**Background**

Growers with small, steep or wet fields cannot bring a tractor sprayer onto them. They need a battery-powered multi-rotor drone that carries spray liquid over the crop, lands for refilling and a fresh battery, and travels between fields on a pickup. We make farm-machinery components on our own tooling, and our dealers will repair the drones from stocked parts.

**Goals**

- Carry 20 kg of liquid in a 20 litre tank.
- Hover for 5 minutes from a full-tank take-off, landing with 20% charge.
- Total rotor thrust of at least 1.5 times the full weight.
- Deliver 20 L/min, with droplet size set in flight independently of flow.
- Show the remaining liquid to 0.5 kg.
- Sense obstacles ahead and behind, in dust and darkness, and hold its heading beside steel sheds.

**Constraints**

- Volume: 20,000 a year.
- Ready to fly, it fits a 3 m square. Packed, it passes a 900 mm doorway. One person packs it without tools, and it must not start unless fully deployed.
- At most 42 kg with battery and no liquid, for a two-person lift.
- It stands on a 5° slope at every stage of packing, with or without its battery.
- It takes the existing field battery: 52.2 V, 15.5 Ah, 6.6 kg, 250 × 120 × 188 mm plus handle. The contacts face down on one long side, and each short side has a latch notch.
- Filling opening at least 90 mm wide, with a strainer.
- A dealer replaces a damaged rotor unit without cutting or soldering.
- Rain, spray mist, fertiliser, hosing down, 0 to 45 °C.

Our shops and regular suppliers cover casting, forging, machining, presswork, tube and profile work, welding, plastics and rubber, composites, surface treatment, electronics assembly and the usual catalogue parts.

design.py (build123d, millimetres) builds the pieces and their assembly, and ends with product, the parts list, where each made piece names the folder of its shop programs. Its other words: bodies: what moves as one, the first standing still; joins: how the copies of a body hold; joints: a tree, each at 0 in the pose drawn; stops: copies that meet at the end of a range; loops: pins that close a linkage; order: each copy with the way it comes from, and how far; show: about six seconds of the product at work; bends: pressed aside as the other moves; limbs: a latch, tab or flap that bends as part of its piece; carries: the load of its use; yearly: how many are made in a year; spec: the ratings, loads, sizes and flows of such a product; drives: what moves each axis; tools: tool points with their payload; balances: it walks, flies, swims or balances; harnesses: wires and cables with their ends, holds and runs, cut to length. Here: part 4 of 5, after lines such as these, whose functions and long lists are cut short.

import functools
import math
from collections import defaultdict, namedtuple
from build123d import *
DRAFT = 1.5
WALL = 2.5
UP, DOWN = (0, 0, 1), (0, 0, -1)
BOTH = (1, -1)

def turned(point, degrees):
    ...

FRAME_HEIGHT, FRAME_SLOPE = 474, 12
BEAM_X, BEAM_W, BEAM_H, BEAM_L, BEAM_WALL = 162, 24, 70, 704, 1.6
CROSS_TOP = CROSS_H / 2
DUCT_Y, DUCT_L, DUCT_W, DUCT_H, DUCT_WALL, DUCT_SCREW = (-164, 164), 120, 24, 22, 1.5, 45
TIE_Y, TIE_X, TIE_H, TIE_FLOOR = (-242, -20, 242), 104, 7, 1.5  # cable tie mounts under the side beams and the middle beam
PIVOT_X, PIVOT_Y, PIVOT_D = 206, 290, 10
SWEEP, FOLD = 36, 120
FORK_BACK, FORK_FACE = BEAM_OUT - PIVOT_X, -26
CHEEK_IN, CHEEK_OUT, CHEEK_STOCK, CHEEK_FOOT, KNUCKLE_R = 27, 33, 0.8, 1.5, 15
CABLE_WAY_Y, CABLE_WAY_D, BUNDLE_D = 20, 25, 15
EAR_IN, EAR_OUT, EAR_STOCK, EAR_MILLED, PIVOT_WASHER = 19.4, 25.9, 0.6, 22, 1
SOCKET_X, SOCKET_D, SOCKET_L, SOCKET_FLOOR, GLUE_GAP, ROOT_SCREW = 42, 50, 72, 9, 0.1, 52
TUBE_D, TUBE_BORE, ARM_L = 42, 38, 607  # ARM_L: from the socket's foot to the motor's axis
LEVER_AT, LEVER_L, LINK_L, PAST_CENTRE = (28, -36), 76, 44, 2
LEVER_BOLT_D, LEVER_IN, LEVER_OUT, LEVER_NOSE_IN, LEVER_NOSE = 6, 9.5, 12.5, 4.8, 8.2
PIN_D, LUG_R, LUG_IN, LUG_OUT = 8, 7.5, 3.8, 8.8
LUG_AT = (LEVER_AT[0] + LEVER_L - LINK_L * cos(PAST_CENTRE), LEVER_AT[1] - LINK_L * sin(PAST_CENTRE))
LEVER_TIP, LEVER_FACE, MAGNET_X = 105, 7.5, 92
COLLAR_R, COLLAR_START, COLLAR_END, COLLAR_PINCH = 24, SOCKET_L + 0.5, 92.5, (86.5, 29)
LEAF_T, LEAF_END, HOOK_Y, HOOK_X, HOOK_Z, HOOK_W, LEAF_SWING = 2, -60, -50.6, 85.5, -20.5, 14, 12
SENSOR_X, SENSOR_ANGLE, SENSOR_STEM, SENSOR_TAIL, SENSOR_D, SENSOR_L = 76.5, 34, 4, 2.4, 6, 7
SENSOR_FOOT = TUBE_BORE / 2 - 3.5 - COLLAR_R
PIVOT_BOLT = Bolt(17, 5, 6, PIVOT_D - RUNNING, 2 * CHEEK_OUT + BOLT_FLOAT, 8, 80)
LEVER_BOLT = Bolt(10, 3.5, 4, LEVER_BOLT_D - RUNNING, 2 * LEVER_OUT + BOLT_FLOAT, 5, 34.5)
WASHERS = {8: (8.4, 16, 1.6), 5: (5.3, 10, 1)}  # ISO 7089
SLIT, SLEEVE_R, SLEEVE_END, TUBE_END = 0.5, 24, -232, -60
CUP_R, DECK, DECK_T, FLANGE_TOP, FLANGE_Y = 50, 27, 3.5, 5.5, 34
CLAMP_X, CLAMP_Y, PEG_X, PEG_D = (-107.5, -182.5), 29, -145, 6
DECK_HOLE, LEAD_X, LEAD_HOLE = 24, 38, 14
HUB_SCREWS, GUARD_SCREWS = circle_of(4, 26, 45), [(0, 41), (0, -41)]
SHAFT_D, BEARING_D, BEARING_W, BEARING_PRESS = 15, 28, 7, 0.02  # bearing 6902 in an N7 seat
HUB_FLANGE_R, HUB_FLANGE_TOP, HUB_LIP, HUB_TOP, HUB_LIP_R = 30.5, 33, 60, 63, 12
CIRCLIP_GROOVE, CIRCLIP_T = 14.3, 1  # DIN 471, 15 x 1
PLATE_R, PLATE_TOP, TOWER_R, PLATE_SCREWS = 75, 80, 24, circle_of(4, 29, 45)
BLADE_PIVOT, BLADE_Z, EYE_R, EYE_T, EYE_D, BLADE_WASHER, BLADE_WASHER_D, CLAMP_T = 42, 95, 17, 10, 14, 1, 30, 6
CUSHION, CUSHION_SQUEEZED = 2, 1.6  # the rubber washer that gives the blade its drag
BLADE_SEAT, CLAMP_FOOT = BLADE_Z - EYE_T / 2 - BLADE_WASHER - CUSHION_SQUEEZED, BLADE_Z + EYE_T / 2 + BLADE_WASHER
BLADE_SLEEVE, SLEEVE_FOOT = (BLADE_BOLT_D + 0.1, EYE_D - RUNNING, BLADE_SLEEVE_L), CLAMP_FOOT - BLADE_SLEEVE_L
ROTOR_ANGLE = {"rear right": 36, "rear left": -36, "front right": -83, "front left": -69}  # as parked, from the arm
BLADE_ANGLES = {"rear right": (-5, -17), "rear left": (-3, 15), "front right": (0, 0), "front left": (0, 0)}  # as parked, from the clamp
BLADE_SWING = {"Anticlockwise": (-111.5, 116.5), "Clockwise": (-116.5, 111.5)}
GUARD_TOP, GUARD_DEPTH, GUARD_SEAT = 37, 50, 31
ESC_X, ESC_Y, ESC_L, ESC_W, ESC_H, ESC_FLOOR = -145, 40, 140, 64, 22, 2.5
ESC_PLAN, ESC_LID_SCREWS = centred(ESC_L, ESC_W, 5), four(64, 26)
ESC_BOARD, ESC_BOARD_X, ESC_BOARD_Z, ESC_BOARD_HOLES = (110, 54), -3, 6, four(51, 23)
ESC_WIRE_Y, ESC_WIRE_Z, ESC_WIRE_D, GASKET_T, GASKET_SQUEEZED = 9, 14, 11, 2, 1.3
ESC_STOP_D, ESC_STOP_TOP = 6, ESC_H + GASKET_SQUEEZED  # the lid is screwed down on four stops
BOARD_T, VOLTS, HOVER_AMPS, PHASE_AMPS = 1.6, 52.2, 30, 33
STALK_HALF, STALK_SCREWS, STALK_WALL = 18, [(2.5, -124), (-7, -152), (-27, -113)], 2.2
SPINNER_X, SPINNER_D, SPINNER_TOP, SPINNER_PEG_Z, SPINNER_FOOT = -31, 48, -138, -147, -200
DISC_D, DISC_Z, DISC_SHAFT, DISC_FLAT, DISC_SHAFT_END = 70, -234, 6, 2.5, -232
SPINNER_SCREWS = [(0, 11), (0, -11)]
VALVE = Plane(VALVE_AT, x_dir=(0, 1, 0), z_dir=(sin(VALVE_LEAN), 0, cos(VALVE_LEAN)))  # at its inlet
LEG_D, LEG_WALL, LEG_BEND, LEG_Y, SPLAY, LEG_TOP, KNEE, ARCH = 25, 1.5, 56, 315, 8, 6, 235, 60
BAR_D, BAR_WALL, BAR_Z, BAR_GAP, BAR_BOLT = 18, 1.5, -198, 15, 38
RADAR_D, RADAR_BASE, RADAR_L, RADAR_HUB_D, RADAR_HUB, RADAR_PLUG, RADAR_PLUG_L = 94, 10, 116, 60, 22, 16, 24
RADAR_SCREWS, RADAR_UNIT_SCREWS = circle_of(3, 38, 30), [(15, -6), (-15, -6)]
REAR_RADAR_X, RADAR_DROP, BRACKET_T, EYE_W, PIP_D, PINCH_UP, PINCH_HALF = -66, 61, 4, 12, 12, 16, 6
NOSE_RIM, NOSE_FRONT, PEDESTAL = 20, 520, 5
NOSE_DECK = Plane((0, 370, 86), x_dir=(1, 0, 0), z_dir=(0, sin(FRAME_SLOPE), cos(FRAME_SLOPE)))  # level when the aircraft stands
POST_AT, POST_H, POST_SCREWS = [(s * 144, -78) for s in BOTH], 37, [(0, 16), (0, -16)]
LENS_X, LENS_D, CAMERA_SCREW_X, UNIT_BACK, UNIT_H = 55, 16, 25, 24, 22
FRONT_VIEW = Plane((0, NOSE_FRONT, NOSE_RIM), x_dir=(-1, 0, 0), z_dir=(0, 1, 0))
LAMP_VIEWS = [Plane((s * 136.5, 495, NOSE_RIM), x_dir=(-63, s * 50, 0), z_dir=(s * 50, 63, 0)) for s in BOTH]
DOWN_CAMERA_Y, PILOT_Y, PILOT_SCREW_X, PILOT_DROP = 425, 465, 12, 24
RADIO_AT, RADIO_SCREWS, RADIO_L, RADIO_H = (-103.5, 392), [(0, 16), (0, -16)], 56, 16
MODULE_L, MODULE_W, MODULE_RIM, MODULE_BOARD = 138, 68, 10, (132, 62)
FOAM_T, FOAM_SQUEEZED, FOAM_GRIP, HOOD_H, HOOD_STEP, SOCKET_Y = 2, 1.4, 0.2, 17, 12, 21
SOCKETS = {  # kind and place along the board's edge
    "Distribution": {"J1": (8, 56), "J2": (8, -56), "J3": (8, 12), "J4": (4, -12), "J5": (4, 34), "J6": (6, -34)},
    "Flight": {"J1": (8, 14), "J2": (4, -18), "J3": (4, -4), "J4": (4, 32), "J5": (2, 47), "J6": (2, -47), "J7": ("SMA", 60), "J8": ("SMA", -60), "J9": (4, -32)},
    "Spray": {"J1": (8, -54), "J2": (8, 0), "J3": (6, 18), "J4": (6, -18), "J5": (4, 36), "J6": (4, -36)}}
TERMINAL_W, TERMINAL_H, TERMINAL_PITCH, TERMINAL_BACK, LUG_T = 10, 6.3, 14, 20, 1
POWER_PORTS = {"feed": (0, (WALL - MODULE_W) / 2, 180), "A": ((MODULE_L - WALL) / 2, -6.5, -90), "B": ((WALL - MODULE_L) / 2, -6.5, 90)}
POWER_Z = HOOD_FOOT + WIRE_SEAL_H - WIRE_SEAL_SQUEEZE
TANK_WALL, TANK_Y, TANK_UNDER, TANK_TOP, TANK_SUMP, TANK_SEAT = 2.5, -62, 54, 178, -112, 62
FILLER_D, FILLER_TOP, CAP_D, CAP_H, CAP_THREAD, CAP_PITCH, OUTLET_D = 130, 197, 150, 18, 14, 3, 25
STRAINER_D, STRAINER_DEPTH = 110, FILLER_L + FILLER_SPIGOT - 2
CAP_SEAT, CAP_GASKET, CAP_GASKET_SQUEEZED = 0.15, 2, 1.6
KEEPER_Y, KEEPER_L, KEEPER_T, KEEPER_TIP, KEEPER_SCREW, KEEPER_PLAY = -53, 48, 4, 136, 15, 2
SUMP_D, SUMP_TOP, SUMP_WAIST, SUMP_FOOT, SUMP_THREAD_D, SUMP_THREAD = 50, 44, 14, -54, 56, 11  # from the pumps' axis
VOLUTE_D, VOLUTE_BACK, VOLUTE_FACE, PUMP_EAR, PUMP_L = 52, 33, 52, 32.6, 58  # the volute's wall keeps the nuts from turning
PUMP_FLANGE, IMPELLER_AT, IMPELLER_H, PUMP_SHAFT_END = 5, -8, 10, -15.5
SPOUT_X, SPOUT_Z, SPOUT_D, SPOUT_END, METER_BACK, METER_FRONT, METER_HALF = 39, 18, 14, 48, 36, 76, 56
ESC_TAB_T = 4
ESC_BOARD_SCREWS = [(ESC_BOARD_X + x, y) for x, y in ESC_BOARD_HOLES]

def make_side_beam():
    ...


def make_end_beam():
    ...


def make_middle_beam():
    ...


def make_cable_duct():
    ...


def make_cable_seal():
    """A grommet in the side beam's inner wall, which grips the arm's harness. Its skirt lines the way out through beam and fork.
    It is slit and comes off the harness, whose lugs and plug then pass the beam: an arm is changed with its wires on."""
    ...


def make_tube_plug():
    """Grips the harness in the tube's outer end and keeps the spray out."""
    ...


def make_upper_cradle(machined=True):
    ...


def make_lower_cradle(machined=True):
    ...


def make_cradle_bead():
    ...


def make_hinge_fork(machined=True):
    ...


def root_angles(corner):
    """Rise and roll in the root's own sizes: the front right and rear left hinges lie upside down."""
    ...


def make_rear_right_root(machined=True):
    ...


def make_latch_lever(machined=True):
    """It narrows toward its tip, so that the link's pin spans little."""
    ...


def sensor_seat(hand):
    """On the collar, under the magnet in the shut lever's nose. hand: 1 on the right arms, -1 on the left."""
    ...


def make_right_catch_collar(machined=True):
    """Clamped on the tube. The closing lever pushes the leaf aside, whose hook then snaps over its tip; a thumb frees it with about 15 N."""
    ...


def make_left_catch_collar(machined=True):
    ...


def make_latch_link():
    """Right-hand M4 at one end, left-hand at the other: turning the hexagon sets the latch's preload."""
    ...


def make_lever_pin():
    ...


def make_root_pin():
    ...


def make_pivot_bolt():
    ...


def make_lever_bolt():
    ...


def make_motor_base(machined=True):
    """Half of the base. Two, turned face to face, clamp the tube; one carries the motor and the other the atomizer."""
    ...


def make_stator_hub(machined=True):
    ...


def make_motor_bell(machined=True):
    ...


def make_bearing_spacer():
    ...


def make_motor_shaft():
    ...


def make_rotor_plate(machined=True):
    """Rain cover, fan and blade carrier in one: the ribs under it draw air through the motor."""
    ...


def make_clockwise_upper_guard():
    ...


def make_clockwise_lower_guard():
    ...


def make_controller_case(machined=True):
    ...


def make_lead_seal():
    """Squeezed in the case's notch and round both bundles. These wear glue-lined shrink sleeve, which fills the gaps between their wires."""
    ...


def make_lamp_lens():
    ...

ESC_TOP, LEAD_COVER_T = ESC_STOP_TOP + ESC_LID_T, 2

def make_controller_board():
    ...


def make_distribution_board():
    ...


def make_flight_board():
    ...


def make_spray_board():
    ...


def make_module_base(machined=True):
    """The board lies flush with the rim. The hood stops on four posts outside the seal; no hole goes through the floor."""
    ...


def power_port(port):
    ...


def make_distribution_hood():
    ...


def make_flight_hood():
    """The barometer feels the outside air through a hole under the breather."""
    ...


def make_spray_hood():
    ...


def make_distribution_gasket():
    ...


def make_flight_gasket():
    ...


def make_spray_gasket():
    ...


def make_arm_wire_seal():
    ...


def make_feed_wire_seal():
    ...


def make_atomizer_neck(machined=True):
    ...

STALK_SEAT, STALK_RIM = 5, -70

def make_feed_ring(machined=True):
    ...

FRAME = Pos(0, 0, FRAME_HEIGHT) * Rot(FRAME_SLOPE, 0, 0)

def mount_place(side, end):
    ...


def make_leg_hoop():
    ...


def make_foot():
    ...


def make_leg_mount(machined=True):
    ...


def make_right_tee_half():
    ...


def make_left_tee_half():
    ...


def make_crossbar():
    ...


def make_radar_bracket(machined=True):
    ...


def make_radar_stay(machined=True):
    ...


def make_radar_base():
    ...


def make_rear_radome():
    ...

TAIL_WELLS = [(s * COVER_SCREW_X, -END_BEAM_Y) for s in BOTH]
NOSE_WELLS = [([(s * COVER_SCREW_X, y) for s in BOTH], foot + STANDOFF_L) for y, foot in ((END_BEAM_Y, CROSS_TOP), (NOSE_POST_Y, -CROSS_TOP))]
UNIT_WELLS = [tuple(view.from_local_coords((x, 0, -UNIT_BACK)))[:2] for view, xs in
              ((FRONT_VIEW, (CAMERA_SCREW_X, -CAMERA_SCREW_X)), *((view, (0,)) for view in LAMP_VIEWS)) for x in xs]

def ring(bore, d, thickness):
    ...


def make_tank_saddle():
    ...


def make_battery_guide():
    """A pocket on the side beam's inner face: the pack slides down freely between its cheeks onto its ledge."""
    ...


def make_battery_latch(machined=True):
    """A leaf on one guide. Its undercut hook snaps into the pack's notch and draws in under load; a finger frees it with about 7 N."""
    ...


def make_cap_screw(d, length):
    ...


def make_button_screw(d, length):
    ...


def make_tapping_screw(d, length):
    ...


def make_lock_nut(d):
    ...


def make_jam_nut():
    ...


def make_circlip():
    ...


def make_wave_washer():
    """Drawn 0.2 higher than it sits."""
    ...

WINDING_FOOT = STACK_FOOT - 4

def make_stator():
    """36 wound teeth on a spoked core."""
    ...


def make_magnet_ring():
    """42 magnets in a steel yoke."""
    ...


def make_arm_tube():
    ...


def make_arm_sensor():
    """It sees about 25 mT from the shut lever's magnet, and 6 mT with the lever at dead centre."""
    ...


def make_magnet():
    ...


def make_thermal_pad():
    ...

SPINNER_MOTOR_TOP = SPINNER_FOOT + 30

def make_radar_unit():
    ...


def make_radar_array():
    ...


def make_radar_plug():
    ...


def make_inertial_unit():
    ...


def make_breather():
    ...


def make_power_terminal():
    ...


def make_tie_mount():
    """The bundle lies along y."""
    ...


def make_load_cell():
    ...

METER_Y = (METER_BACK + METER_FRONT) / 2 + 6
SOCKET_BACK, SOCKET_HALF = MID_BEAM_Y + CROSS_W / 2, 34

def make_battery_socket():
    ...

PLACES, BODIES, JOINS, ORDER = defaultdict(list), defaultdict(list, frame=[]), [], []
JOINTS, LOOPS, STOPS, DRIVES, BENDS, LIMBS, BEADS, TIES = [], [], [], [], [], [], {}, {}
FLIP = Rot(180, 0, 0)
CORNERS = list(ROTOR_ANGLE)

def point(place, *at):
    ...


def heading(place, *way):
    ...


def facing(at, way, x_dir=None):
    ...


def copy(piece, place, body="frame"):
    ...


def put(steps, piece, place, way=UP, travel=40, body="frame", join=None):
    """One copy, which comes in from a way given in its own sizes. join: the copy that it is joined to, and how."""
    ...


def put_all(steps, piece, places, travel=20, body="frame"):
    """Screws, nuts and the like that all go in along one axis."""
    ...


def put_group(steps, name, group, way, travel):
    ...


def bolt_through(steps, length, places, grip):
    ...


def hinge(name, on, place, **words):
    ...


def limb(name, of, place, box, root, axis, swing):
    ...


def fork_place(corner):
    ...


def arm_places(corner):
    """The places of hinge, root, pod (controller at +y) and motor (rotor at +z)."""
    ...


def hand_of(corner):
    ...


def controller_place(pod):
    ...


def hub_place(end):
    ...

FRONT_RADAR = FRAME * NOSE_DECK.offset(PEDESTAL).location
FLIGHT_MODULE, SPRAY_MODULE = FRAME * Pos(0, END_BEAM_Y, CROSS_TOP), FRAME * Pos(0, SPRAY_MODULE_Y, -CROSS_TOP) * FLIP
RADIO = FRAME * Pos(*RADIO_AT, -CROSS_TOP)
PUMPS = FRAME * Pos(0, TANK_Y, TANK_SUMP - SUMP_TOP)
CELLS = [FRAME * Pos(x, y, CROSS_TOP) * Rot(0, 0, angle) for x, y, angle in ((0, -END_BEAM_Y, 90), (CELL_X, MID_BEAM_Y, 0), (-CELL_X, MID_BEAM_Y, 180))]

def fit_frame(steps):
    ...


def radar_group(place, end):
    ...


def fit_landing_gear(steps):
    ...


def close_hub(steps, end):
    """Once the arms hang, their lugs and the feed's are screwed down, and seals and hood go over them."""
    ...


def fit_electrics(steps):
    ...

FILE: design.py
def motor_group(corner, motor):
    arm, rotor, steps, hub_steps, bell_steps = f"{corner} arm", f"{corner} rotor", [], [], []
    bell = put(bell_steps, "Motor bell", motor, body=rotor)
    magnets = put(bell_steps, "Magnet ring", motor, DOWN, body=rotor, join=(bell, "glue"))
    shaft = put(bell_steps, "Motor shaft", motor, travel=65, body=rotor, join=(bell, "press"))
    hub = put(hub_steps, "Stator hub", motor, body=arm)
    for z in (HUB_LIP - BEARING_W, DECK):
        if z == DECK:
            put(hub_steps, "Bearing spacer", motor * Pos(0, 0, DECK + BEARING_W), DOWN, body=arm)
        outer, inner = copy("Bearing outer ring", motor * Pos(0, 0, z), arm), copy("Bearing inner ring", motor * Pos(0, 0, z), rotor)
        hub_steps.append({"put": [outer, inner], "from": heading(motor, *DOWN), "travel": 40})
        JOINS.extend([[outer, hub, "press"], [inner, shaft, "glue"]])  # retaining compound, which sets under the wave washer's preload
    put(steps, "Motor base", motor, body=arm)
    put_group(steps, f"{corner} hub", hub_steps, heading(motor, *UP), 20)
    put_all(steps, "Screw M4x10", [motor * Pos(*at, DECK - DECK_T) * FLIP for at in HUB_SCREWS], 35, arm)
    put(steps, f"{hand_of(corner)} upper guard", motor, travel=70, body=arm)
    put_all(steps, "Button screw M3x8", [motor * Pos(*at, GUARD_SEAT) for at in GUARD_SCREWS], body=arm)
    stator = put(steps, "Stator", motor, body=arm, join=(hub, "glue"))
    put(steps, "Wave washer", motor * Pos(0, 0, HUB_LIP), travel=20, body=rotor)
    put_group(steps, f"{corner} bell", bell_steps, heading(motor, *UP), 55)
    put(steps, "Circlip", motor * Pos(0, 0, DECK - CIRCLIP_T), DOWN, 30, rotor, (shaft, "snap"))
    put(steps, "Rotor plate", motor * Rot(0, 0, ROTOR_ANGLE[corner]), body=rotor)
    PLACES["Motor bell"][-1] = PLACES["Rotor plate"][-1]
    put_all(steps, "Button screw M4x12", [PLACES["Rotor plate"][-1] * Pos(*at, PLATE_TOP) for at in PLATE_SCREWS], 35, rotor)
    hinge(rotor, arm, motor * Pos(0, 0, (DECK + HUB_LIP) / 2))
    DRIVES.append({"joint": rotor, "by": [stator, magnets], "rated": 8, "peak": 16, "speed": 15000, "brake": False})
    return steps


def controller_group(place, arm):
    steps = []
    case = put(steps, "Controller case", place, body=arm)
    put(steps, "Thermal pad", place, body=arm, join=(case, "glue"))
    put(steps, "Controller board", place * Pos(ESC_BOARD_X, 0, ESC_BOARD_Z), body=arm)
    put_all(steps, "Screw M3x6", [place * Pos(*at, ESC_BOARD_Z + BOARD_T) for at in ESC_BOARD_SCREWS], 25, arm)
    put(steps, "Lead seal", place * Plane.YZ.offset(ESC_L / 2).location, (0, 1, 0), 25, arm)
    put(steps, "Lamp lens", place * Pos(-ESC_L / 2, 0, ESC_H) * Rot(0, -DRAFT, 0) * facing((0, 0, -ESC_H / 2), (-1, 0, 0), (0, 1, 0)), body=arm, join=(case, "glue"))
    return steps


def close_controller(steps, place, arm):
    put(steps, "Controller gasket", place * Pos(0, 0, ESC_H), body=arm)
    put(steps, "Controller lid", place * Pos(0, 0, ESC_STOP_TOP), body=arm)
    put(steps, "Lead cover", place, body=arm)
    put_all(steps, "Button screw M3x10", [place * Pos(x, y, ESC_TOP + LEAD_COVER_T * (x > 0)) for x, y in ESC_LID_SCREWS], body=arm)


def fit_atomizer(steps, corner, motor):
    arm, disc, place, head, layers = f"{corner} arm", f"{corner} disc", motor * Pos(SPINNER_X, 0, 0), [], []
    feed = put(head, "Feed ring", place, body=arm)
    drive = [copy("Atomizer motor", place, arm), copy("Atomizer shaft", place, disc)]
    head.append({"put": drive, "from": heading(place, *UP), "travel": 45})
    put_all(head, "Button screw M3x8", [place * Pos(*at, SPINNER_FOOT - 3) * FLIP for at in SPINNER_SCREWS], 40, arm)
    put(head, "Atomizer housing", place, body=arm, join=(feed, "weld"))
    lower = put(layers, "Spray disc", place, body=disc)
    put(layers, "Disc cover", place, body=disc, join=(lower, "weld"))
    put_group(head, f"{corner} discs", layers, heading(place, *DOWN), 20)
    put(head, "Button screw M3x8", place * Pos(0, 0, DISC_Z - 2) * FLIP, travel=15, body=disc)
    put(steps, "Stalk shell", motor, (0, 1, 0), body=arm)
    put_group(steps, f"{corner} atomizer", head, heading(motor, 0, -1, 0), 50)
    valve = put(steps, "Drip valve", motor, (0, -1, 0), body=arm)
    put(steps, "Stalk cover", motor, (0, -1, 0), body=arm)  # the atomizer's plug lies under it
    put_all(steps, "Tapping screw 3.5x16", [motor * Plane.XZ.location * Pos(*at, STALK_SEAT) for at in STALK_SCREWS], 35, arm)
    hose = put(steps, "Feed hose", motor, (1, 0, -1), 25, arm, (valve, "press"))
    JOINS.append([hose, feed, "press"])
    hinge(disc, arm, place * Pos(0, 0, SPINNER_FOOT + 10))
    DRIVES.append({"joint": disc, "by": drive, "rated": 0.08, "peak": 0.16, "speed": 84000, "brake": False})


def latch_travel():
    """How far lever and link open against each other, from shut to the folded arm."""
    span = math.dist(LEVER_AT, turned(LUG_AT, FOLD))
    return round(PAST_CENTRE + math.degrees(math.acos((LEVER_L**2 + LINK_L**2 - span**2) / (2 * LEVER_L * LINK_L))), 2)


def stowed(corner):
    """Ready to fold: rotor across the arm, both blades side by side and clear of the body, and the catch pressed aside."""
    return {f"{corner} rotor": 90 - ROTOR_ANGLE[corner], f"{corner} blade 1": -90 - BLADE_ANGLES[corner][0], f"{corner} blade 2": 90 - BLADE_ANGLES[corner][1],
            f"{corner} catch": LEAF_SWING}


def fit_catch(steps, corner, place, tube):
    arm, side = f"{corner} arm", corner.split()[1]
    hand, pinch = 1 if side == "right" else -1, place * Pos(*COLLAR_PINCH, PINCH_HALF - 0.05)
    collar = put(steps, f"{side.capitalize()} catch collar", place, (1, 0, 0), ARM_L, arm, (tube, "clamp"))
    limb(f"{corner} catch", collar, place, [(SENSOR_X, LEAF_END - 1, -40), (COLLAR_END + 1, -COLLAR_R - 1, 40)], (COLLAR_END - LEAF_T / 2, -COLLAR_R - 1, hand * HOOK_Z / 2), UP, LEAF_SWING)
    put(steps, "Screw M4x20", pinch, travel=25, body=arm)
    put(steps, "Lock nut M4", pinch * Pos(0, 0, 0.1 - 2 * PINCH_HALF) * FLIP, travel=25, body=arm)
    put(steps, "Arm sensor", place * sensor_seat(hand).location, travel=15, body=arm, join=(collar, "press"))


def link_place(pivot):
    return pivot * Pos(*LUG_AT) * Rot(0, 0, PAST_CENTRE)


def fit_toggle(steps, corner, pivot):
    """Link and lever go on the root at the bench."""
    lever, link, along, handle = f"{corner} lever", f"{corner} fold", link_place(pivot), []
    put(steps, "Root pin", along, body=link)
    put(steps, "Latch link", along * facing((LINK_L / 2, 0, 0), (1, 0, 0), UP), travel=15, body=link)
    put(steps, "Jam nut", along * facing((LINK_L - PIN_D / 2, 0, 0), (-1, 0, 0), UP), DOWN, 20, link)
    grip = put(handle, "Latch lever", pivot * Pos(*LEVER_AT), body=lever)
    put(handle, "Lever pin", along * Pos(LINK_L, 0, 0), body=link)
    put(handle, "Magnet", pivot * Pos(*LEVER_AT) * facing((MAGNET_X, LEVER_FACE - 2.1, 0), (0, 1, 0)), travel=10, body=lever, join=(grip, "glue"))
    steps += [{"group": f"{corner} latch", "steps": handle},
              {"put": [f"@{corner} latch"], "path": [[10 * v for v in heading(along, 1, 0, 0)], [60 * v for v in heading(pivot, 0, -1, 0)]]}]
    return grip


def fit_latch(steps, corner, pivot, root, tube, grip):
    arm, lever, link, along = f"{corner} arm", f"{corner} lever", f"{corner} fold", link_place(pivot)
    upright = Location() if root_angles(corner)[2] > 0 else FLIP
    place = pivot * Pos(*LEVER_AT) * upright
    put(steps, "Lever bolt", place * Pos(0, 0, LEVER_OUT), body=lever)
    shoulder = place * Pos(0, 0, LEVER_OUT - LEVER_BOLT.grip) * FLIP
    put(steps, "Washer M5", shoulder, travel=25, body=lever)
    put(steps, "Lock nut M5", shoulder * Pos(0, 0, WASHERS[5][2]), travel=25, body=lever)
    first = stowed(corner)
    if corner.startswith("rear"):
        front = corner.replace("rear", "front")
        first |= stowed(front) | {f"{front} fold": latch_travel()}
    hinge(arm, "frame", pivot)
    hinge(lever, "frame", pivot * Pos(*LEVER_AT))
    # In flight the lever lies past centre on its stop; the beads hold the arm when it is folded.
    hinge(link, lever, along * Pos(LINK_L, 0, 0) * FLIP, range=[0, latch_travel()], after=first, holds_by=[BEADS[corner][0], tube])
    BENDS.extend([bead, tube] for bead in BEADS[corner])
    LOOPS.append({"between": [link, arm], "at": point(along, 0, 0, 0), "axis": heading(along, *UP)})
    STOPS.append({"joint": link, "at": 0, "between": [grip, root]})


def fit_arm(steps, corner):
    pivot, root_place, pod, motor = arm_places(corner)
    arm, upright, group, boom, lower = f"{corner} arm", root_angles(corner)[2], [], [], []
    root = put(group, f"{corner.capitalize()} root", root_place, body=arm)
    grip = fit_toggle(group, corner, pivot)
    tube = put(boom, "Arm tube", pod, body=arm, join=(root, "glue"))
    fit_catch(boom, corner, root_place, tube)
    put_group(group, f"{corner} tube", boom, heading(pod, 1, 0, 0), 70)
    put(group, "Tube plug", pod * facing((TUBE_END - 20, 0, 0), (1, 0, 0)), body=arm, join=(tube, "press"))
    for turn in (0, 180):
        put(group, "Button screw M4x6", pod * Rot(turn, 0, 0) * Pos(ROOT_SCREW - ARM_L, 0, SOCKET_D / 2), travel=10, body=arm)
    put_group(group, f"{corner} motor", motor_group(corner, motor), heading(motor, *UP), 40)
    put(lower, "Motor base", motor * FLIP, body=arm)
    JOINS.extend([f"Motor base-{len(PLACES['Motor base']) - k}", tube, "clamp"] for k in (0, 1))
    put(lower, "Atomizer neck", motor, DOWN, body=arm)
    put_all(lower, "Tapping screw 3.5x13", [motor * Pos(*at, DECK_T - DECK) for at in HUB_SCREWS], 40, arm)
    put(lower, f"{hand_of(corner)} lower guard", motor * FLIP, travel=105, body=arm)
    put_all(lower, "Button screw M3x8", [motor * FLIP * Pos(*at, GUARD_SEAT) for at in GUARD_SCREWS], 30, arm)
    put_group(group, f"{corner} lower base", lower, heading(motor, *DOWN), 40)
    put_group(group, f"{corner} controller", controller_group(controller_place(pod), arm), heading(pod, 0, 1, 0), 60)
    put_all(group, "Screw M4x16", [pod * Pos(x, CLAMP_Y, FLANGE_TOP + ESC_TAB_T) for x in CLAMP_X], 45, arm)
    put_all(group, "Screw M4x12", [pod * FLIP * Pos(x, CLAMP_Y, FLANGE_TOP) for x in CLAMP_X], 35, arm)
    for turn in (0, 180):
        put(group, "Pivot washer", pivot * Rot(turn, 0, 0) * Pos(0, 0, EAR_OUT + 0.05), travel=10, body=arm)
    put_group(steps, arm, group, heading(pivot, 1, 0, 0), 80)
    place = pivot if upright > 0 else pivot * FLIP
    put(steps, "Pivot bolt", place * Pos(0, 0, CHEEK_OUT), travel=85)
    shoulder = place * Pos(0, 0, CHEEK_OUT - PIVOT_BOLT.grip) * FLIP
    put(steps, "Washer M8", shoulder, travel=20)
    put(steps, "Lock nut M8", shoulder * Pos(0, 0, WASHERS[8][2]), travel=20)
    put(steps, "Cable seal", fork_place(corner) * facing((FORK_BACK - BEAM_W + BEAM_WALL / 2, CABLE_WAY_Y, 0), (-1, 0, 0), (0, 1, 0)), travel=35,
        join=(f"Side beam-{1 + ('left' in corner)}", "snap"))
    fit_latch(steps, corner, pivot, root, tube, grip)
    fit_atomizer(steps, corner, motor)
    close_controller(steps, controller_place(pod), arm)


def fit_blades(steps, corner):
    rotor, place = f"{corner} rotor", arm_places(corner)[3] * Rot(0, 0, ROTOR_ANGLE[corner])
    pivots = [place * Rot(0, 0, turn) * Pos(BLADE_PIVOT, 0, 0) for turn in (0, 180)]
    for k, (pivot, angle) in enumerate(zip(pivots, BLADE_ANGLES[corner]), 1):
        put(steps, "Blade sleeve", pivot * Pos(0, 0, SLEEVE_FOOT), travel=20, body=rotor)
        put(steps, "Blade cushion", pivot * Pos(0, 0, BLADE_SEAT + CUSHION_SQUEEZED - CUSHION), travel=20, body=rotor)
        put(steps, "Blade washer", pivot * Pos(0, 0, BLADE_SEAT + CUSHION_SQUEEZED), travel=20, body=rotor)
        blade, seat, shots = f"{corner} blade {k}", pivot * Pos(0, 0, BLADE_Z) * Rot(0, 0, angle), []
        core = put(shots, f"{hand_of(corner)} blade core", seat, body=blade)
        leaf = put(shots, f"{hand_of(corner)} blade", seat, travel=20, body=blade, join=(core, "overmould"))
        put_group(steps, blade, shots, heading(seat, *UP), 20)
        washer = put(steps, "Blade washer", pivot * Pos(0, 0, CLAMP_FOOT - BLADE_WASHER), travel=20, body=rotor)
        hinge(blade, rotor, pivot * Pos(0, 0, BLADE_Z), range=[end - angle for end in BLADE_SWING[hand_of(corner)]], holds_by=[washer, leaf])
    put(steps, "Blade clamp", place, travel=20, body=rotor)
    put_all(steps, "Blade bolt", [pivot * Pos(0, 0, CLAMP_FOOT + CLAMP_T) for pivot in pivots], 35, rotor)


def fit_covers(steps):
    floor, tray, cover = -CROSS_TOP - WALL, [], []
    put(steps, "Tail tray", FRAME, DOWN, 30)
    put_all(steps, "Screw M4x8", [FRAME * Pos(*at, floor) * FLIP for at in TAIL_WELLS])
    put(steps, "Tail cover", FRAME, travel=70)
    put_all(steps, "Screw M4x8", [FRAME * Pos(*at, CROSS_TOP + WALL) for at in TAIL_WELLS], 35)
    put(tray, "Nose tray", FRAME)
    gimbal = FRAME * Pos(0, PILOT_Y, floor)
    drive = [copy("Camera gimbal", gimbal), copy("Pilot camera", gimbal * Pos(0, 0, -PILOT_DROP) * Rot(-FRAME_SLOPE, 0, 0), "camera tilt")]
    tray.append({"put": drive, "from": heading(FRAME, *DOWN), "travel": 20})
    put_all(tray, "Screw M4x8", [gimbal * Pos(s * PILOT_SCREW_X, 0, WALL) for s in BOTH], 60)
    hinge("camera tilt", "frame", gimbal * facing((0, 0, -PILOT_DROP), (1, 0, 0)), range=[-75, 15])
    DRIVES.append({"joint": "camera tilt", "by": drive, "rated": 0.05, "peak": 0.15, "speed": 90, "brake": False})
    put(tray, "Stereo camera", FRAME * Pos(0, DOWN_CAMERA_Y, -CROSS_TOP - 4) * FLIP, DOWN, 60)
    put_all(tray, "Screw M4x8", [FRAME * Pos(s * CAMERA_SCREW_X, DOWN_CAMERA_Y, floor) * FLIP for s in BOTH])
    put(tray, "Radio", RADIO, travel=60)
    put_all(tray, "Screw M4x8", [RADIO * Pos(*at, -WALL) * FLIP for at in RADIO_SCREWS])
    put(tray, "Stereo camera", FRAME * FRONT_VIEW.location, (0, 1, 0))
    for view in LAMP_VIEWS:
        put(tray, "Head lamp", FRAME * view.location, (0, 1, 0))
    put_all(tray, "Screw M4x8", [FRAME * Pos(*at, NOSE_RIM - UNIT_H / 2 - WALL) * FLIP for at in UNIT_WELLS], 50)
    put_all(tray, "Standoff M4x60", [FRAME * Pos(*at, -CROSS_TOP) for at in NOSE_WELLS[1][0]], 60)
    put_all(tray, "Lock nut M4", [FRAME * Pos(*at, floor) * FLIP for at in NOSE_WELLS[1][0]])
    put_group(steps, "nose tray", tray, heading(FRAME, *DOWN), 60)
    put_all(steps, "Screw M4x8", [FRAME * Pos(*at, floor) * FLIP for at in NOSE_WELLS[0][0]])
    put_all(steps, "Standoff M4x60", [FRAME * Pos(*at, CROSS_TOP) for at in NOSE_WELLS[0][0]])
    shell = put(cover, "Nose cover", FRAME)
    put_group(cover, "front radar", radar_group(FRONT_RADAR, "front"), list(UP), 40)
    put_all(cover, "Tapping screw 3.5x13", [FRONT_RADAR * Pos(*at, -WALL) * FLIP for at in RADAR_SCREWS], 90)
    for at in POST_AT:
        post = FRAME * NOSE_DECK.location * Pos(*at)
        put(cover, "Antenna", post, travel=20)
        put(cover, "Antenna post", post, travel=50)
        put_all(cover, "Tapping screw 3.5x13", [post * Pos(*screw, -WALL) * FLIP for screw in POST_SCREWS], 30)
    put_group(steps, "nose cover", cover, heading(FRAME, *UP), 90)
    put_all(steps, "Screw M4x8", [FRAME * Pos(*at, z + WALL) for places, z in NOSE_WELLS for at in places], 55)


def fit_tank(steps):
    group, strainer, lid, mouth = [], [], [], FRAME * Pos(0, TANK_Y, FILLER_TOP)
    tank = put(group, "Tank", FRAME)
    put(group, "Filler neck", mouth, join=(tank, "weld"))
    housing = put(group, "Pump housing", PUMPS, DOWN, join=(tank, "weld"))
    for side, pump in ((1, "right pump"), (-1, "left pump")):
        place = PUMPS * facing((side * VOLUTE_FACE, 0, 0), (side, 0, 0), (0, side, 0))
        drive = [copy("Pump motor", place), copy("Pump rotor", place, pump)]
        unit = [{"put": drive}]
        put(unit, "Pump O ring", place * Pos(0, 0, -4), DOWN, 20)
        put(unit, "Impeller", place * Pos(0, 0, IMPELLER_AT) * FLIP, travel=20, body=pump)
        put(unit, "Button screw M3x8", place * Pos(0, 0, IMPELLER_AT - IMPELLER_H) * FLIP, travel=15, body=pump)
        put_group(group, pump, unit, heading(place, *UP), 30)
        bolt_through(group, 16, [place * Pos(0, s * PUMP_EAR, 4) for s in BOTH], 4 + PUMP_FLANGE)
        group[-1] = {"put": group[-1]["put"], "path": [[-side * 10, 0, 0], [-80 * v for v in heading(FRAME, 0, 1, 0)]]}
        hinge(pump, "frame", place)
        DRIVES.append({"joint": pump, "by": drive, "rated": 0.15, "peak": 0.3, "speed": 54000, "brake": False})
    put(group, "Flow meter", PUMPS, (0, 1, 0), 25)
    put(group, "Tapping screw 3.5x13", PUMPS * facing((0, METER_BACK + 3, SPOUT_Z), (0, 1, 0)), travel=55)
    bottom = PUMPS * Pos(0, 0, SUMP_FOOT - CAP_GASKET_SQUEEZED)
    bowl = put(strainer, "Filter cap", bottom)
    put(strainer, "Filter gasket", bottom)
    put(strainer, "Sump strainer", bottom, join=(bowl, "press"))
    put_group(group, "filter", strainer, heading(PUMPS, *DOWN), 110)
    put_group(steps, "tank", group, heading(FRAME, *UP), 280)
    JOINS.extend([tank, f"Tank saddle-{k}", "rests"] for k in (1, 2, 3))
    for side in BOTH:
        place = FRAME * Pos(side * BEAM_X, KEEPER_Y, -BEAM_H / 2) * Rot(0, 0, 90 - 90 * side)
        put(steps, "Tank keeper", place, (1, 0, 0))
        put_all(steps, "Button screw M4x12", [place * Pos(0, s * KEEPER_SCREW, -KEEPER_T) * FLIP for s in BOTH])
    put(steps, "Filler strainer", mouth * Pos(0, 0, -STRAINER_DEPTH), travel=90, join=("Filler neck-1", "rests"))
    put(steps, "Cap gasket", mouth)
    cap = put(lid, "Tank cap", mouth * Pos(0, 0, CAP_GASKET_SQUEEZED - CAP_SEAT))
    put(lid, "Vent valve", PLACES["Tank cap"][0], DOWN, 35, join=(cap, "snap"))
    put_group(steps, "cap", lid, heading(FRAME, *UP), 30)


fit_frame(ORDER)
fit_landing_gear(ORDER)
fit_electrics(ORDER)
for each in CORNERS:
    fit_arm(ORDER, each)
close_hub(ORDER, -1)
HUBS_SHUT = close_hub(ORDER, 1)
fit_covers(ORDER)
fit_tank(ORDER)
for each in CORNERS:
    fit_blades(ORDER, each)
put(ORDER, "Battery", FRAME, travel=250)
JOINS.append(["Battery-1", "Battery latch-1", "snap"])

# ================================================================ Wiring
# 52.2 V rail (60 V when full): battery, with its own switch, fuse and protection (120 A in hover) -> socket -> two distribution boards,
#   60 A each on AWG8. Every board has a surge clamp, and all converters are 100 V parts.
#   Rotor motors: AWG10 on ring lugs from the distribution board to each controller board (30 A), three AWG12 phases from there.
#   Atomizers: 3 A fuse on the distribution board, speed command and tacho in the arm's harness; the driver is in the motor.
#   Pumps: 7 A fuse on the rear board -> spray board -> a 4 A fuse, speed command and tacho for each; the driver is in the motor.
#   Flight board: the same fuse on the front board (0.6 A).
# 12 V rails, each from a converter of its own that limits at 1.25 A: on each distribution board for its radar (0.75 A) and two lock sensors;
#   on the spray board for the flow meter; on the flight board one for the computer alone and, behind a 1 A fuse, one each for
#   the radio (0.67 A), the three cameras with the tilt servo (0.6 A), and the lamps (0.5 A).
# 3.3 V rails: the rear load cell on the rear distribution board, the front ones on the spray board, both RTK antennas on the flight board.
# Motor CAN: flight board -> front board -> link -> rear board, and from these to the four controllers; nothing else is on it.
# Service CAN, beside it: both distribution boards, radars, battery and spray board.
# The pilot's video goes on coax straight to the radio. There are no brakes, encoders or fans. The battery's button cuts all drives.
HARNESSES = []
RIGHT, AHEAD, ASTERN = (1, 0, 0), (0, 1, 0), (0, -1, 0)
COLOURS = ("red", "black", "yellow", "green", "white", "blue", "grey", "brown")
MOTOR_CAN, SERVICE_CAN = ("CANH", "CANL"), ("CAN2H", "CAN2L")
HUB = {-1: "Distribution board-1", 1: "Distribution board-2"}


def socket(board, reference, **words):
    return {"board": board, "ref": reference, **words}


def sealed(board, reference, **words):
    """A JST JWPF plug; like ones are told apart by coloured bands."""
    return socket(board, reference, mm2=0.34, amps=3, keyed="colour", **words)


def lead(on, place, at, out, by="lead", **words):
    return {"on": on, "by": by, "at": point(place, *at), "out": heading(place, *out), **words}


def hold(piece, place, at, along, how="by"):
    return {how: piece, "at": point(place, *at), "along": heading(place, *along)}


def through(place, *points):
    return [point(place, *at) for at in points]


def tied(mount, bundle):
    return hold(*TIES[mount], (0, 0, TIE_H + bundle / 2), AHEAD, "tie")


def wires(start, end, nets, size, amps, first=(1, 1)):
    """Pin to pin in order. The first two carry the supply."""
    return [[net, f"{start}.{first[0] + k}", f"{end}.{first[1] + k}", f"{size} {COLOURS[first[0] + k - 1]}", amps if k < 2 else 0.02] for k, net in enumerate(nets)]


def pairs(start, end, nets, amps=0.02, first=(1, 1)):
    """A cable of one or two twisted pairs, pin to pin in order."""
    return {"kind": f"{len(nets)}x0.25 twisted-pair cable", "d": {2: 3.6, 4: 4.8}[len(nets)], "from": start, "to": end,
            "cores": [[net, str(first[0] + k), str(first[1] + k), COLOURS[first[0] + k - 1], amps if k < 2 else 0.02] for k, net in enumerate(nets)]}


def module_feed(start, end, amps):
    """52 V on two pins, and back on two."""
    return [wire for pin in (1, 3) for wire in wires(start, end, ("+52V_S>+52V", "GND"), "AWG22 silicone", amps / 2, (pin, pin))]


def plain_harness(name, after, board_end, far_end, length, points, cores, tie=None):
    """Sleeved wires from a board to one unit. tie: a hold after the points, and the length from there on."""
    HARNESSES.append({"name": name, "after": after, "ends": {"a": board_end, "b": far_end}, "holds": {"tie": tie[0]} if tie else {},
                      "runs": [{"via": ["a", length, *through(FRAME, *points), *(["tie", tie[1]] if tie else []), "b"], "cover": "sleeve"}], "wires": cores})
    return HARNESSES[-1]


def duct_way(side, y, way):
    return [(side * BEAM_X, y + way * k * DUCT_L / 2, -BEAM_H / 2 - DUCT_H / 2 - 1) for k in (-1, 0, 1)]


def lugs(end, port, **words):
    """The two ring lugs of a power port, and each wire's way out through the seal."""
    place, first = hub_place(end) * power_port(port), 1 + 2 * list(POWER_PORTS).index(port) + 2 * len(POWER_PORTS) * (end > 0)
    across = {"plus": TERMINAL_PITCH / 2, "minus": -TERMINAL_PITCH / 2}
    ends = {pole: lead(f"Power terminal-{first + k}", place, (x, -TERMINAL_BACK, MODULE_RIM + TERMINAL_H - POWER_Z), AHEAD, "ring M4", row=heading(place, *UP), **words)
            for k, (pole, x) in enumerate(across.items())}
    return ends, {pole: through(place, (x, -3, 0), (x, 5, 0)) for pole, x in across.items()}

def wire_arm(n, corner):
    """The harness is drawn into the bare tube, and its plug is pinned there on the bench, with the lock sensor's two wires.
    It comes and goes with the arm: at the body it ends in two lugs, that plug and a push-in hose."""
    pivot, root, pod, motor = arm_places(corner)
    end, side = (1 if word in ("front", "right") else -1 for word in corner.split())
    esc, board, (letter, reference) = controller_place(pod), f"Controller board-{n}", ("A", "J1") if side == end else ("B", "J2")
    flat, in_pod, hung, in_stalk = heading(esc, 1, 0, 0.4), f"@{corner} controller", f"Cable seal-{n}", f"Drip valve-{n}"
    inline = lambda way, mate: lead(f"Stalk shell-{n}", motor, (SPINNER_X / 2, 0, -121), (way * 31, 0, way * 38), "JST SM 4", mates=mate)
    atomizer_nets = (f"+52V_{letter}", "GND", f"PWM_{letter}", f"RPM_{letter}")
    rings, out = lugs(end, letter, after=hung)
    if end > 0:
        outlet, to_meter = lead("Flow meter-1", PUMPS, (side * SPOUT_X, METER_FRONT + 6, SPOUT_Z), AHEAD, "fitting"), [(100, 225, -82), (60, 110, -128)]
    else:
        outlet, to_meter = lead("Flow meter-1", PUMPS, (side * (METER_HALF + 6), METER_Y, SPOUT_Z), (side, 0, 0), "fitting"), [(104, -225, -85), (108, -100, -108), (102, -28, -124)]
    HARNESSES.append({
        "name": f"{corner} arm", "after": f"Tube plug-{n}",
        "ends": {**rings, "signal": sealed(HUB[end], reference, after=HUBS_SHUT, fitted_in_place=True),
                 "esc": socket(board, "J1", out=flat, after=in_pod), "can": socket(board, "J3", after=in_pod),
                 "lock": lead(f"Arm sensor-{n}", PLACES["Arm sensor"][n - 1], (-SENSOR_TAIL / 2, 0, SENSOR_FOOT + 1.5), (-1, 0, 0)),
                 "atomizer": inline(1, f"{corner} atomizer.plug") | {"after": in_stalk},
                 "meter": outlet | {"after": "@tank"}, "valve": lead(in_stalk, motor * VALVE.location, (0, 0, 0), UP, "fitting", after=in_stalk)},
        "holds": {"body": hold(hung, PLACES["Cable seal"][n - 1], (0, 0, 0), UP) | {"after": hung}, "tube": hold(f"Tube plug-{n}", PLACES["Tube plug"][n - 1], (0, 0, 0), UP),
                  "case": hold(f"Lead seal-{n}", esc, (ESC_L / 2 - 1.5, ESC_WIRE_Y, ESC_WIRE_Z), RIGHT) | {"after": in_pod}},
        "runs": [*([pole, 98, *out[pole], "body"] for pole in rings),
                 {"via": ["signal", 130, *through(FRAME, (side * 68, end * 242, 10), (side * 110, end * 258, 8)), "body"], "cover": "sleeve"},
                 {"via": ["body", 355 if end > 0 else 390, *through(FRAME, *((side * x, y, z) for x, y, z in [(113, end * 256, -28), *to_meter])), "meter"], "cover": "sleeve"},
                 {"via": ["body", 632, *through(fork_place(corner), (FORK_FACE, CABLE_WAY_Y, 0), (10, 10, 0)), *through(root, (20, 0, 0), (250, 0, 0)), "tube"], "cover": "braid"},
                 {"via": ["body", 184, *through(fork_place(corner), (FORK_FACE, CABLE_WAY_Y, -side * 9), (7, 8, -side * 12)), point(root, 30, -4, -side * 11), "lock"], "cover": "sleeve"},
                 {"via": ["tube", 155, *through(pod, (-32, 6, -3), (-16, 28, -7), (-40, 51, -9)), "case"], "cover": "shrink"}, ["case", 23, "esc"],
                 {"via": ["case", 75, point(esc, 30, 23, 18), "can"], "cover": "twisted"},
                 {"via": ["tube", 185, *through(motor, (-18, -3, -8), (0, 0, -33), (3, 0, -85)), "atomizer"], "cover": "sleeve"},
                 ["tube", 228, *through(motor, (0, 0, 10), (LEAD_X, 0, -DECK), (34, 0, -65)), "valve"]],
        "wires": [["+52V", "plus.1", "esc.1", "AWG10 silicone red", HOVER_AMPS], ["GND", "minus.1", "esc.2", "AWG10 silicone black", HOVER_AMPS],
                  *wires("signal", "atomizer", atomizer_nets, "AWG24 silicone", 1.9),
                  *wires("signal", "can", MOTOR_CAN, "AWG26 silicone", 0.02, (5, 1)),  # twisted from end to end
                  *wires("signal", "lock", (f"LOCK_{letter}", "GND"), "AWG26 silicone", 0.02, (7, 1))],
        "cables": [{"kind": "yellow PU hose 8x6", "d": 8, "finish": "#cdb987 plastic", "from": "meter", "to": "valve"}]})
    HARNESSES.append({
        "name": f"{corner} atomizer", "after": in_stalk,
        "ends": {"plug": inline(-1, f"{corner} arm.atomizer"), "motor": lead(f"Atomizer motor-{n}", motor, (SPINNER_X, 0, SPINNER_MOTOR_TOP), UP)},
        "runs": [["plug", 44, point(motor, SPINNER_X - 2, 0, -150), "motor"]],
        "cables": [{"kind": "4x0.25 cable", "d": 4, "from": "plug", "to": "motor",
                    "cores": [[net, str(k), str(k), COLOURS[k - 1], 1.9 if k < 3 else 0.02] for k, net in enumerate(atomizer_nets, 1)]}]})
    HARNESSES.append({
        "name": f"{corner} phases", "after": in_pod,
        "ends": {"esc": socket(board, "J2", out=flat), "motor": lead(f"Stator-{n}", motor, (LEAD_X + 1, 0, WINDING_FOOT), DOWN)},
        "holds": {"case": hold(f"Lead seal-{n}", esc, (ESC_L / 2 - 1.5, -ESC_WIRE_Y, ESC_WIRE_Z), RIGHT)},
        "runs": [["esc", 23, "case"],
                 {"via": ["case", 170 if side == end else 160, *through(pod, (-35, 48, 9), (0, 32, 6)), *through(motor, (28, 13, 4), (LEAD_X, 0, DECK)), "motor"], "cover": "shrink"}],
        "wires": [[phase, f"esc.{k}", f"motor.{k}", "AWG12 silicone black", PHASE_AMPS] for k, phase in enumerate("UVW", 1)]})


def wire_supply():
    """Both feeds run under the right beam, tied to it before they turn in to their lugs."""
    rear, middle, front = TIE_Y
    for end, name, z, holds, way in (
            (1, "front", 8, {"tie": tied((1, front), 13)}, [318, *through(FRAME, (70, 88, 2), (102, 80, -28), (128, 72, -46), (153, 82, -47), *duct_way(1, DUCT_Y[1], 1))]),
            (-1, "rear", -12, {"first": tied((1, middle), 13), "tie": tied((1, rear), 13)},
             [200, *through(FRAME, (74, 86, -14), (102, 66, -40), (145, 24, -49)), "first", 223, *through(FRAME, *duct_way(1, DUCT_Y[0], -1))])):
        rings, out = lugs(end, "feed", mm2=10)  # 10-4 tube lugs
        HARNESSES.append({
            "name": f"{name} feed", "after": "Spray hood-1", "holds": holds,
            "ends": {"socket": lead("Battery socket-1", FRAME, (SOCKET_HALF, SOCKET_BACK + 18, z), RIGHT), **rings},
            "runs": [{"via": ["socket", *way, "tie"], "cover": "braid"},
                     *([pole, 210 + 10 * s * end, *out[pole], *through(FRAME, (40, end * 274, -70 - 4 * s * end), (132, end * 276, -54 - 4 * s * end)), "tie"] for pole, s in zip(rings, BOTH))],
            "wires": [["+52V", "socket.1", "plus.1", "AWG8 silicone red", 2 * HOVER_AMPS], ["GND", "socket.2", "minus.1", "AWG8 silicone black", 2 * HOVER_AMPS]]})
    HARNESSES.append({
        "name": "flight feed", "after": HUBS_SHUT, "ends": {"a": sealed(HUB[1], "J3"), "b": sealed("Flight board-1", "J1")},
        "runs": [{"via": ["a", 190, *through(FRAME, (12, 238, 26), (13, 268, 56), (14, 312, 76)), "b"], "cover": "twisted"}],
        "wires": [*module_feed("a", "b", 0.6), *wires("a", "b", MOTOR_CAN + SERVICE_CAN, "AWG26 silicone", 0.02, (5, 5))]})


def wire_body():
    """One loom under the left beam: the link between the distribution boards, the battery's data and the spray module's feed."""
    rear, middle, front = TIE_Y
    inboard = lambda end, x, z: through(FRAME, (x - 22, end * 236, z), (-95, end * 246, z - 22), (-138, end * 270, -44))
    HARNESSES.append({
        "name": "body", "after": HUBS_SHUT,
        "ends": {"front link": sealed(HUB[1], "J4"), "rear link": sealed(HUB[-1], "J4"), "data": sealed(HUB[1], "J6"),
                 "feed": sealed(HUB[-1], "J3"), "spray": sealed("Spray board-1", "J1"),
                 "battery": lead("Battery socket-1", FRAME, (-SOCKET_HALF, SOCKET_BACK + 18, -8), (-1, 0, 0))},
        "holds": {"front": tied((-1, front), 9), "middle": tied((-1, middle), 9), "rear": tied((-1, rear), 9), "cross": tied("middle", 6.5),
                  "branch": {"at": point(FRAME, -BEAM_X, 90, -BEAM_H / 2 - DUCT_H / 2), "along": heading(FRAME, *AHEAD)}},
        "runs": [["front link", 212, *inboard(1, -12, -4), "front"], ["data", 198, *inboard(1, -34, 4), "front"],
                 {"via": ["front", 154, *through(FRAME, *duct_way(-1, DUCT_Y[1], -1)), "branch"], "cover": "braid"},
                 ["branch", 160, *through(FRAME, (-138, 66, -44), (-95, 84, -16)), "battery"], ["branch", 112, "middle"],
                 {"via": ["middle", 110, point(FRAME, -148, 32, -44), "cross", 100, point(FRAME, -72, 42, -72), "spray"], "cover": "braid"},
                 {"via": ["middle", 223, *through(FRAME, *duct_way(-1, DUCT_Y[0], -1)), "rear"], "cover": "braid"},
                 ["rear link", 232, *inboard(-1, 12, -6), "rear"], {"via": ["feed", 212, *inboard(-1, -12, 4), "rear"], "cover": "braid"}],
        "wires": module_feed("feed", "spray", 5.9),
        "cables": [pairs("front link", "rear link", MOTOR_CAN + SERVICE_CAN), pairs("data", "battery", SERVICE_CAN, first=(5, 1)),
                   pairs("feed", "spray", SERVICE_CAN, first=(7, 7))]})


def wire_spraying():
    for n, board, reference, cell, hand, length, way in (
            (1, HUB[-1], "J6", "CELL", -1, 100, [(38, -248, 26), (34, -280, 33)]),
            (2, "Spray board-1", "J5", "CELLA", 1, 205, [(55, 44, -72), (88, 70, -45), (88, 75, -10), (58, 76, 22)]),
            (3, "Spray board-1", "J6", "CELLB", -1, 205, [(-52, 58, -72), (-86, 74, -48), (-88, 75, -10), (-58, 76, 22)])):
        plain_harness(f"load cell {n}", HUBS_SHUT, sealed(board, reference), lead(f"Load cell-{n}", CELLS[n - 1], (18, hand * 10, 8), (0, hand, 0)),
                      length, way, wires("a", "b", ("+3V3", "GND", f"{cell}_P", f"{cell}_N"), "AWG26 silicone", 0.02))
    for n, side, letter in ((1, 1, "A"), (2, -1, "B")):
        nets = (f"+52V_{letter}", "GND", f"PWM_{letter}", f"RPM_{letter}")
        plain_harness(f"pump {n}", "@tank", sealed("Spray board-1", f"J{n + 2}"), lead(f"Pump motor-{n}", PUMPS, (side * 98, 26, 0), AHEAD), 170,
                      [(side * 50, 37, -100), (side * 88, 18, -150)], wires("a", "b", nets[:2], "AWG22 silicone", 1.45) + wires("a", "b", nets, "AWG22 silicone", 1.45, (3, 3)))
    plain_harness("flow meter", "@tank", sealed("Spray board-1", "J2"), lead("Flow meter-1", PUMPS, (0, METER_Y, SPOUT_Z + 14), UP), 92,
                  [(0, 22, -92)], wires("b", "a", ("+12V", "GND", "FLOW_A", "FLOW_B"), "AWG26 silicone", 0.1, (1, 5)))


def radar_harness(name, end, plug, holds, run, after):
    HARNESSES.append({"name": name, "after": after, "ends": {"hub": sealed(HUB[end], "J5"), "radar": plug}, "holds": holds, "runs": [run],
                      "cables": [pairs("hub", "radar", ("+12V", "GND", *SERVICE_CAN), 0.75)]})


def wire_sensors():
    leg, board = mount_place(-1, -1), "Flight board-1"
    ties = {name: hold("Leg hoop-2", leg, (-LEG_D / 2 - 2.6, 0, -down), UP, "tie") for name, down in (("upper", 78), ("lower", 112))}
    radar_harness("rear radar", -1, lead("Radar unit-1", PLACES["Radar plug"][0], (0, 0, RADAR_PLUG_L), UP, "M8 4", drawn="Radar plug-1"), ties,
                  ["hub", 280, *through(FRAME, (-36, -236, -20), (-48, -268, -62), (-90, -312, -78), (-135, -316, -72)), "upper", 34, "lower", 140,
                   point(FRAME, -160, -LEG_Y + 20, BAR_Z - 8), "radar"], HUBS_SHUT)
    radar_harness("front radar", 1, lead("Radar unit-2", FRONT_RADAR, (0, RADAR_PLUG, -RADAR_HUB - 2), DOWN, "M8 4"), {},
                  ["hub", 315, *through(FRAME, (56, 238, 24), (84, 268, 38), (87, 312, 46), (80, 365, 24), (30, 374, 2)), "radar"], "@nose tray")
    taped = lambda x: hold("Stereo camera-1", FRAME, (x, DOWN_CAMERA_Y, 6.5), AHEAD, "on") | {"by": "tape"}
    serial = lambda name, rail, reference, unit, length, way, amps, tie=None: plain_harness(
        name.lower() + " lead", "@nose tray", sealed(board, reference), unit, length, way,
        wires("a", "b", (rail, "GND", f"TX_{name}", f"RX_{name}"), "AWG26 silicone", amps), tie)
    serial("AHEAD", "+12V_CAM", "J2", lead("Stereo camera-2", FRAME, (-15, NOSE_FRONT - UNIT_BACK - 8, NOSE_RIM), ASTERN), 125, [(-20, 346, 60), (-24, 390, 24)], 0.17, (taped(-20), 68))
    serial("BELOW", "+12V_CAM", "J4", lead("Stereo camera-1", FRAME, (40, DOWN_CAMERA_Y - UNIT_H / 2, -8), ASTERN), 135, [(34, 346, 62), (40, 382, 14)], 0.17)
    serial("RADIO", "+12V_RADIO", "J9", lead("Radio-1", RADIO, (10, -RADIO_L / 4, RADIO_H), UP), 140, [(-44, 346, 64), (-82, 370, 30)], 0.67)
    pilot = serial("PILOT", "+12V_CAM", "J3", lead("Camera gimbal-1", FRAME, (0, PILOT_Y, -CROSS_TOP - WALL), UP), 130, [(2, 346, 60), (16, 385, 24)], 0.25, (taped(8), 60))
    pilot["ends"]["radio"] = lead("Radio-1", RADIO, (26, RADIO_L / 4, 12), RIGHT, "SMA")
    pilot["runs"].append(["tie", 95, point(FRAME, -10, 398, -4), "radio"])
    pilot["cables"] = [{"kind": "micro coax", "d": 1.13, "from": "b", "to": "radio"}]
    for n, side in enumerate(BOTH, 1):
        plain_harness(f"lamp {n}", "@nose tray", sealed(board, f"J{n + 4}"), lead(f"Head lamp-{n}", PLACES["Head lamp"][n - 1], (side * 14, 0, -UNIT_BACK - 6), DOWN), 190,
                      [(side * 52, 348, 62), (side * 78, 440, 26)], wires("a", "b", ("+12V_LAMP", "LAMPS"), "AWG26 silicone", 0.25))
        HARNESSES.append({"name": f"antenna {n}", "after": "@nose tray",
                          "ends": {"a": lead(board, FLIGHT_MODULE, (SOCKETS["Flight"][f"J{n + 6}"][1], SOCKET_Y, MODULE_RIM + 8.2), UP, "SMA", keyed="colour"),
                                   "b": lead(f"Antenna-{n}", PLACES["Antenna"][n - 1], (0, 0, -8), DOWN)},
                          "runs": [["a", 160, *through(FRAME, (side * 68, 315, 74), (side * 95, 285, 56), (side * 132, 288, 54)), "b"]],
                          "cables": [{"kind": "micro coax", "d": 1.13, "from": "a", "to": "b"}]})


for number, each in enumerate(CORNERS, 1):
    wire_arm(number, each)
wire_supply()
wire_body()
wire_spraying()
wire_sensors()


def copies(piece, shape):
    return [place * shape for place in PLACES[piece]]


if __name__ == "__main__":
    assembly = Compound(children=[
        *copies("Side beam", make_side_beam()),  # Side beam
        *copies("End beam", make_end_beam()),  # End beam
        *copies("Middle beam", make_middle_beam()),  # Middle beam
        *copies("Hinge fork", make_hinge_fork()),  # Hinge fork
        *copies("Screw M5x45", make_cap_screw(5, 45)),  # Screw M5x45
        *copies("Screw M5x40", make_cap_screw(5, 40)),  # Screw M5x40
        *copies("Lock nut M5", make_lock_nut(5)),  # Lock nut M5
        *copies("Arm sensor", make_arm_sensor()),  # Arm sensor
        *copies("Cable seal", make_cable_seal()),  # Cable seal
        *copies("Upper cradle", make_upper_cradle()),  # Upper cradle
        *copies("Cradle bead", make_cradle_bead()),  # Cradle bead
        *copies("Screw M4x35", make_cap_screw(4, 35)),  # Screw M4x35
        *copies("Lock nut M4", make_lock_nut(4)),  # Lock nut M4
        *copies("Lower cradle", make_lower_cradle()),  # Lower cradle
        *copies("Battery guide", make_battery_guide()),  # Battery guide
        *copies("Battery latch", make_battery_latch()),  # Battery latch
        *copies("Cable duct", make_cable_duct()),  # Cable duct
        *copies("Button screw M4x6", make_button_screw(4, 6)),  # Button screw M4x6
        *copies("Leg mount", make_leg_mount()),  # Leg mount
        *copies("Screw M4x10", make_cap_screw(4, 10)),  # Screw M4x10
        *copies("Leg hoop", make_leg_hoop()),  # Leg hoop
        *copies("Screw M4x40", make_cap_screw(4, 40)),  # Screw M4x40
        *copies("Foot", make_foot()),  # Foot
        *copies("Right tee half", make_right_tee_half()),  # Right tee half
        *copies("Left tee half", make_left_tee_half()),  # Left tee half
        *copies("Crossbar", make_crossbar()),  # Crossbar
        *copies("Radar bracket", make_radar_bracket()),  # Radar bracket
        *copies("Screw M4x20", make_cap_screw(4, 20)),  # Screw M4x20
        *copies("Radar base", make_radar_base()),  # Radar base
        *copies("Radar unit", make_radar_unit()),  # Radar unit
        *copies("Radar array", make_radar_array()),  # Radar array
        *copies("Screw M4x8", make_cap_screw(4, 8)),  # Screw M4x8
        *copies("Rear radome", make_rear_radome()),  # Rear radome
        *copies("Tapping screw 3.5x13", make_tapping_screw(3.5, 13)),  # Tapping screw 3.5x13
        *copies("Radar stay", make_radar_stay()),  # Radar stay
        *copies("Radar plug", make_radar_plug()),  # Radar plug
        *copies("Screw M4x16", make_cap_screw(4, 16)),  # Screw M4x16
        *copies("Screw M4x30", make_cap_screw(4, 30)),  # Screw M4x30
        *copies("Tie mount", make_tie_mount()),  # Tie mount
        *copies("Distribution board", make_distribution_board()),  # Distribution board
        *copies("Screw M3x6", make_cap_screw(3, 6)),  # Screw M3x6
        *copies("Battery socket", make_battery_socket()),  # Battery socket
        *copies("Load cell", make_load_cell()),  # Load cell
        *copies("Tank saddle", make_tank_saddle()),  # Tank saddle
        *copies("Module base", make_module_base()),  # Module base
        *copies("Flight board", make_flight_board()),  # Flight board
        *copies("Power terminal", make_power_terminal()),  # Power terminal
        *copies("Inertial unit", make_inertial_unit()),  # Inertial unit
        *copies("Distribution gasket", make_distribution_gasket()),  # Distribution gasket
        *copies("Flight gasket", make_flight_gasket()),  # Flight gasket
        *copies("Spray gasket", make_spray_gasket()),  # Spray gasket
        *copies("Distribution hood", make_distribution_hood()),  # Distribution hood
        *copies("Flight hood", make_flight_hood()),  # Flight hood
        *copies("Breather", make_breather()),  # Breather
        *copies("Spray hood", make_spray_hood()),  # Spray hood
        *copies("Arm wire seal", make_arm_wire_seal()),  # Arm wire seal
        *copies("Feed wire seal", make_feed_wire_seal()),  # Feed wire seal
        *copies("Spray board", make_spray_board()),  # Spray board
        *copies("Rear right root", make_rear_right_root()),  # Rear right root
        *copies("Magnet", make_magnet()),  # Magnet
        *copies("Arm tube", make_arm_tube()),  # Arm tube
        *copies("Right catch collar", make_right_catch_collar()),  # Right catch collar
        *copies("Left catch collar", make_left_catch_collar()),  # Left catch collar
        *copies("Tube plug", make_tube_plug()),  # Tube plug
        *copies("Motor bell", make_motor_bell()),  # Motor bell
        *copies("Magnet ring", make_magnet_ring()),  # Magnet ring
        *copies("Motor shaft", make_motor_shaft()),  # Motor shaft
        *copies("Stator hub", make_stator_hub()),  # Stator hub
        *copies("Bearing outer ring", ring(19.6, BEARING_D, BEARING_W)),  # Bearing outer ring
        *copies("Bearing inner ring", ring(SHAFT_D, 19.2, BEARING_W)),  # Bearing inner ring
        *copies("Bearing spacer", make_bearing_spacer()),  # Bearing spacer
        *copies("Motor base", make_motor_base()),  # Motor base
        *copies("Clockwise upper guard", make_clockwise_upper_guard()),  # Clockwise upper guard
        *copies("Button screw M3x8", make_button_screw(3, 8)),  # Button screw M3x8
        *copies("Stator", make_stator()),  # Stator
        *copies("Wave washer", make_wave_washer()),  # Wave washer
        *copies("Circlip", make_circlip()),  # Circlip
        *copies("Rotor plate", make_rotor_plate()),  # Rotor plate
        *copies("Button screw M4x12", make_button_screw(4, 12)),  # Button screw M4x12
        *copies("Atomizer neck", make_atomizer_neck()),  # Atomizer neck
        *copies("Clockwise lower guard", make_clockwise_lower_guard()),  # Clockwise lower guard
        *copies("Controller case", make_controller_case()),  # Controller case
        *copies("Thermal pad", make_thermal_pad()),  # Thermal pad
        *copies("Controller board", make_controller_board()),  # Controller board
        *copies("Lead seal", make_lead_seal()),  # Lead seal
        *copies("Lamp lens", make_lamp_lens()),  # Lamp lens
        *copies("Screw M4x12", make_cap_screw(4, 12)),  # Screw M4x12
        *copies("Pivot washer", ring(PIVOT_D + 0.2, 20, PIVOT_WASHER)),  # Pivot washer
        *copies("Pivot bolt", make_pivot_bolt()),  # Pivot bolt
        *copies("Washer M8", ring(*WASHERS[8])),  # Washer M8
        *copies("Lock nut M8", make_lock_nut(8)),  # Lock nut M8
        *copies("Root pin", make_root_pin()),  # Root pin
        *copies("Latch link", make_latch_link()),  # Latch link
        *copies("Jam nut", make_jam_nut()),  # Jam nut
        *copies("Latch lever", make_latch_lever()),  # Latch lever
        *copies("Lever pin", make_lever_pin()),  # Lever pin
        *copies("Lever bolt", make_lever_bolt()),  # Lever bolt
        *copies("Washer M5", ring(*WASHERS[5])),  # Washer M5
        *copies("Feed ring", make_feed_ring()),  # Feed ring
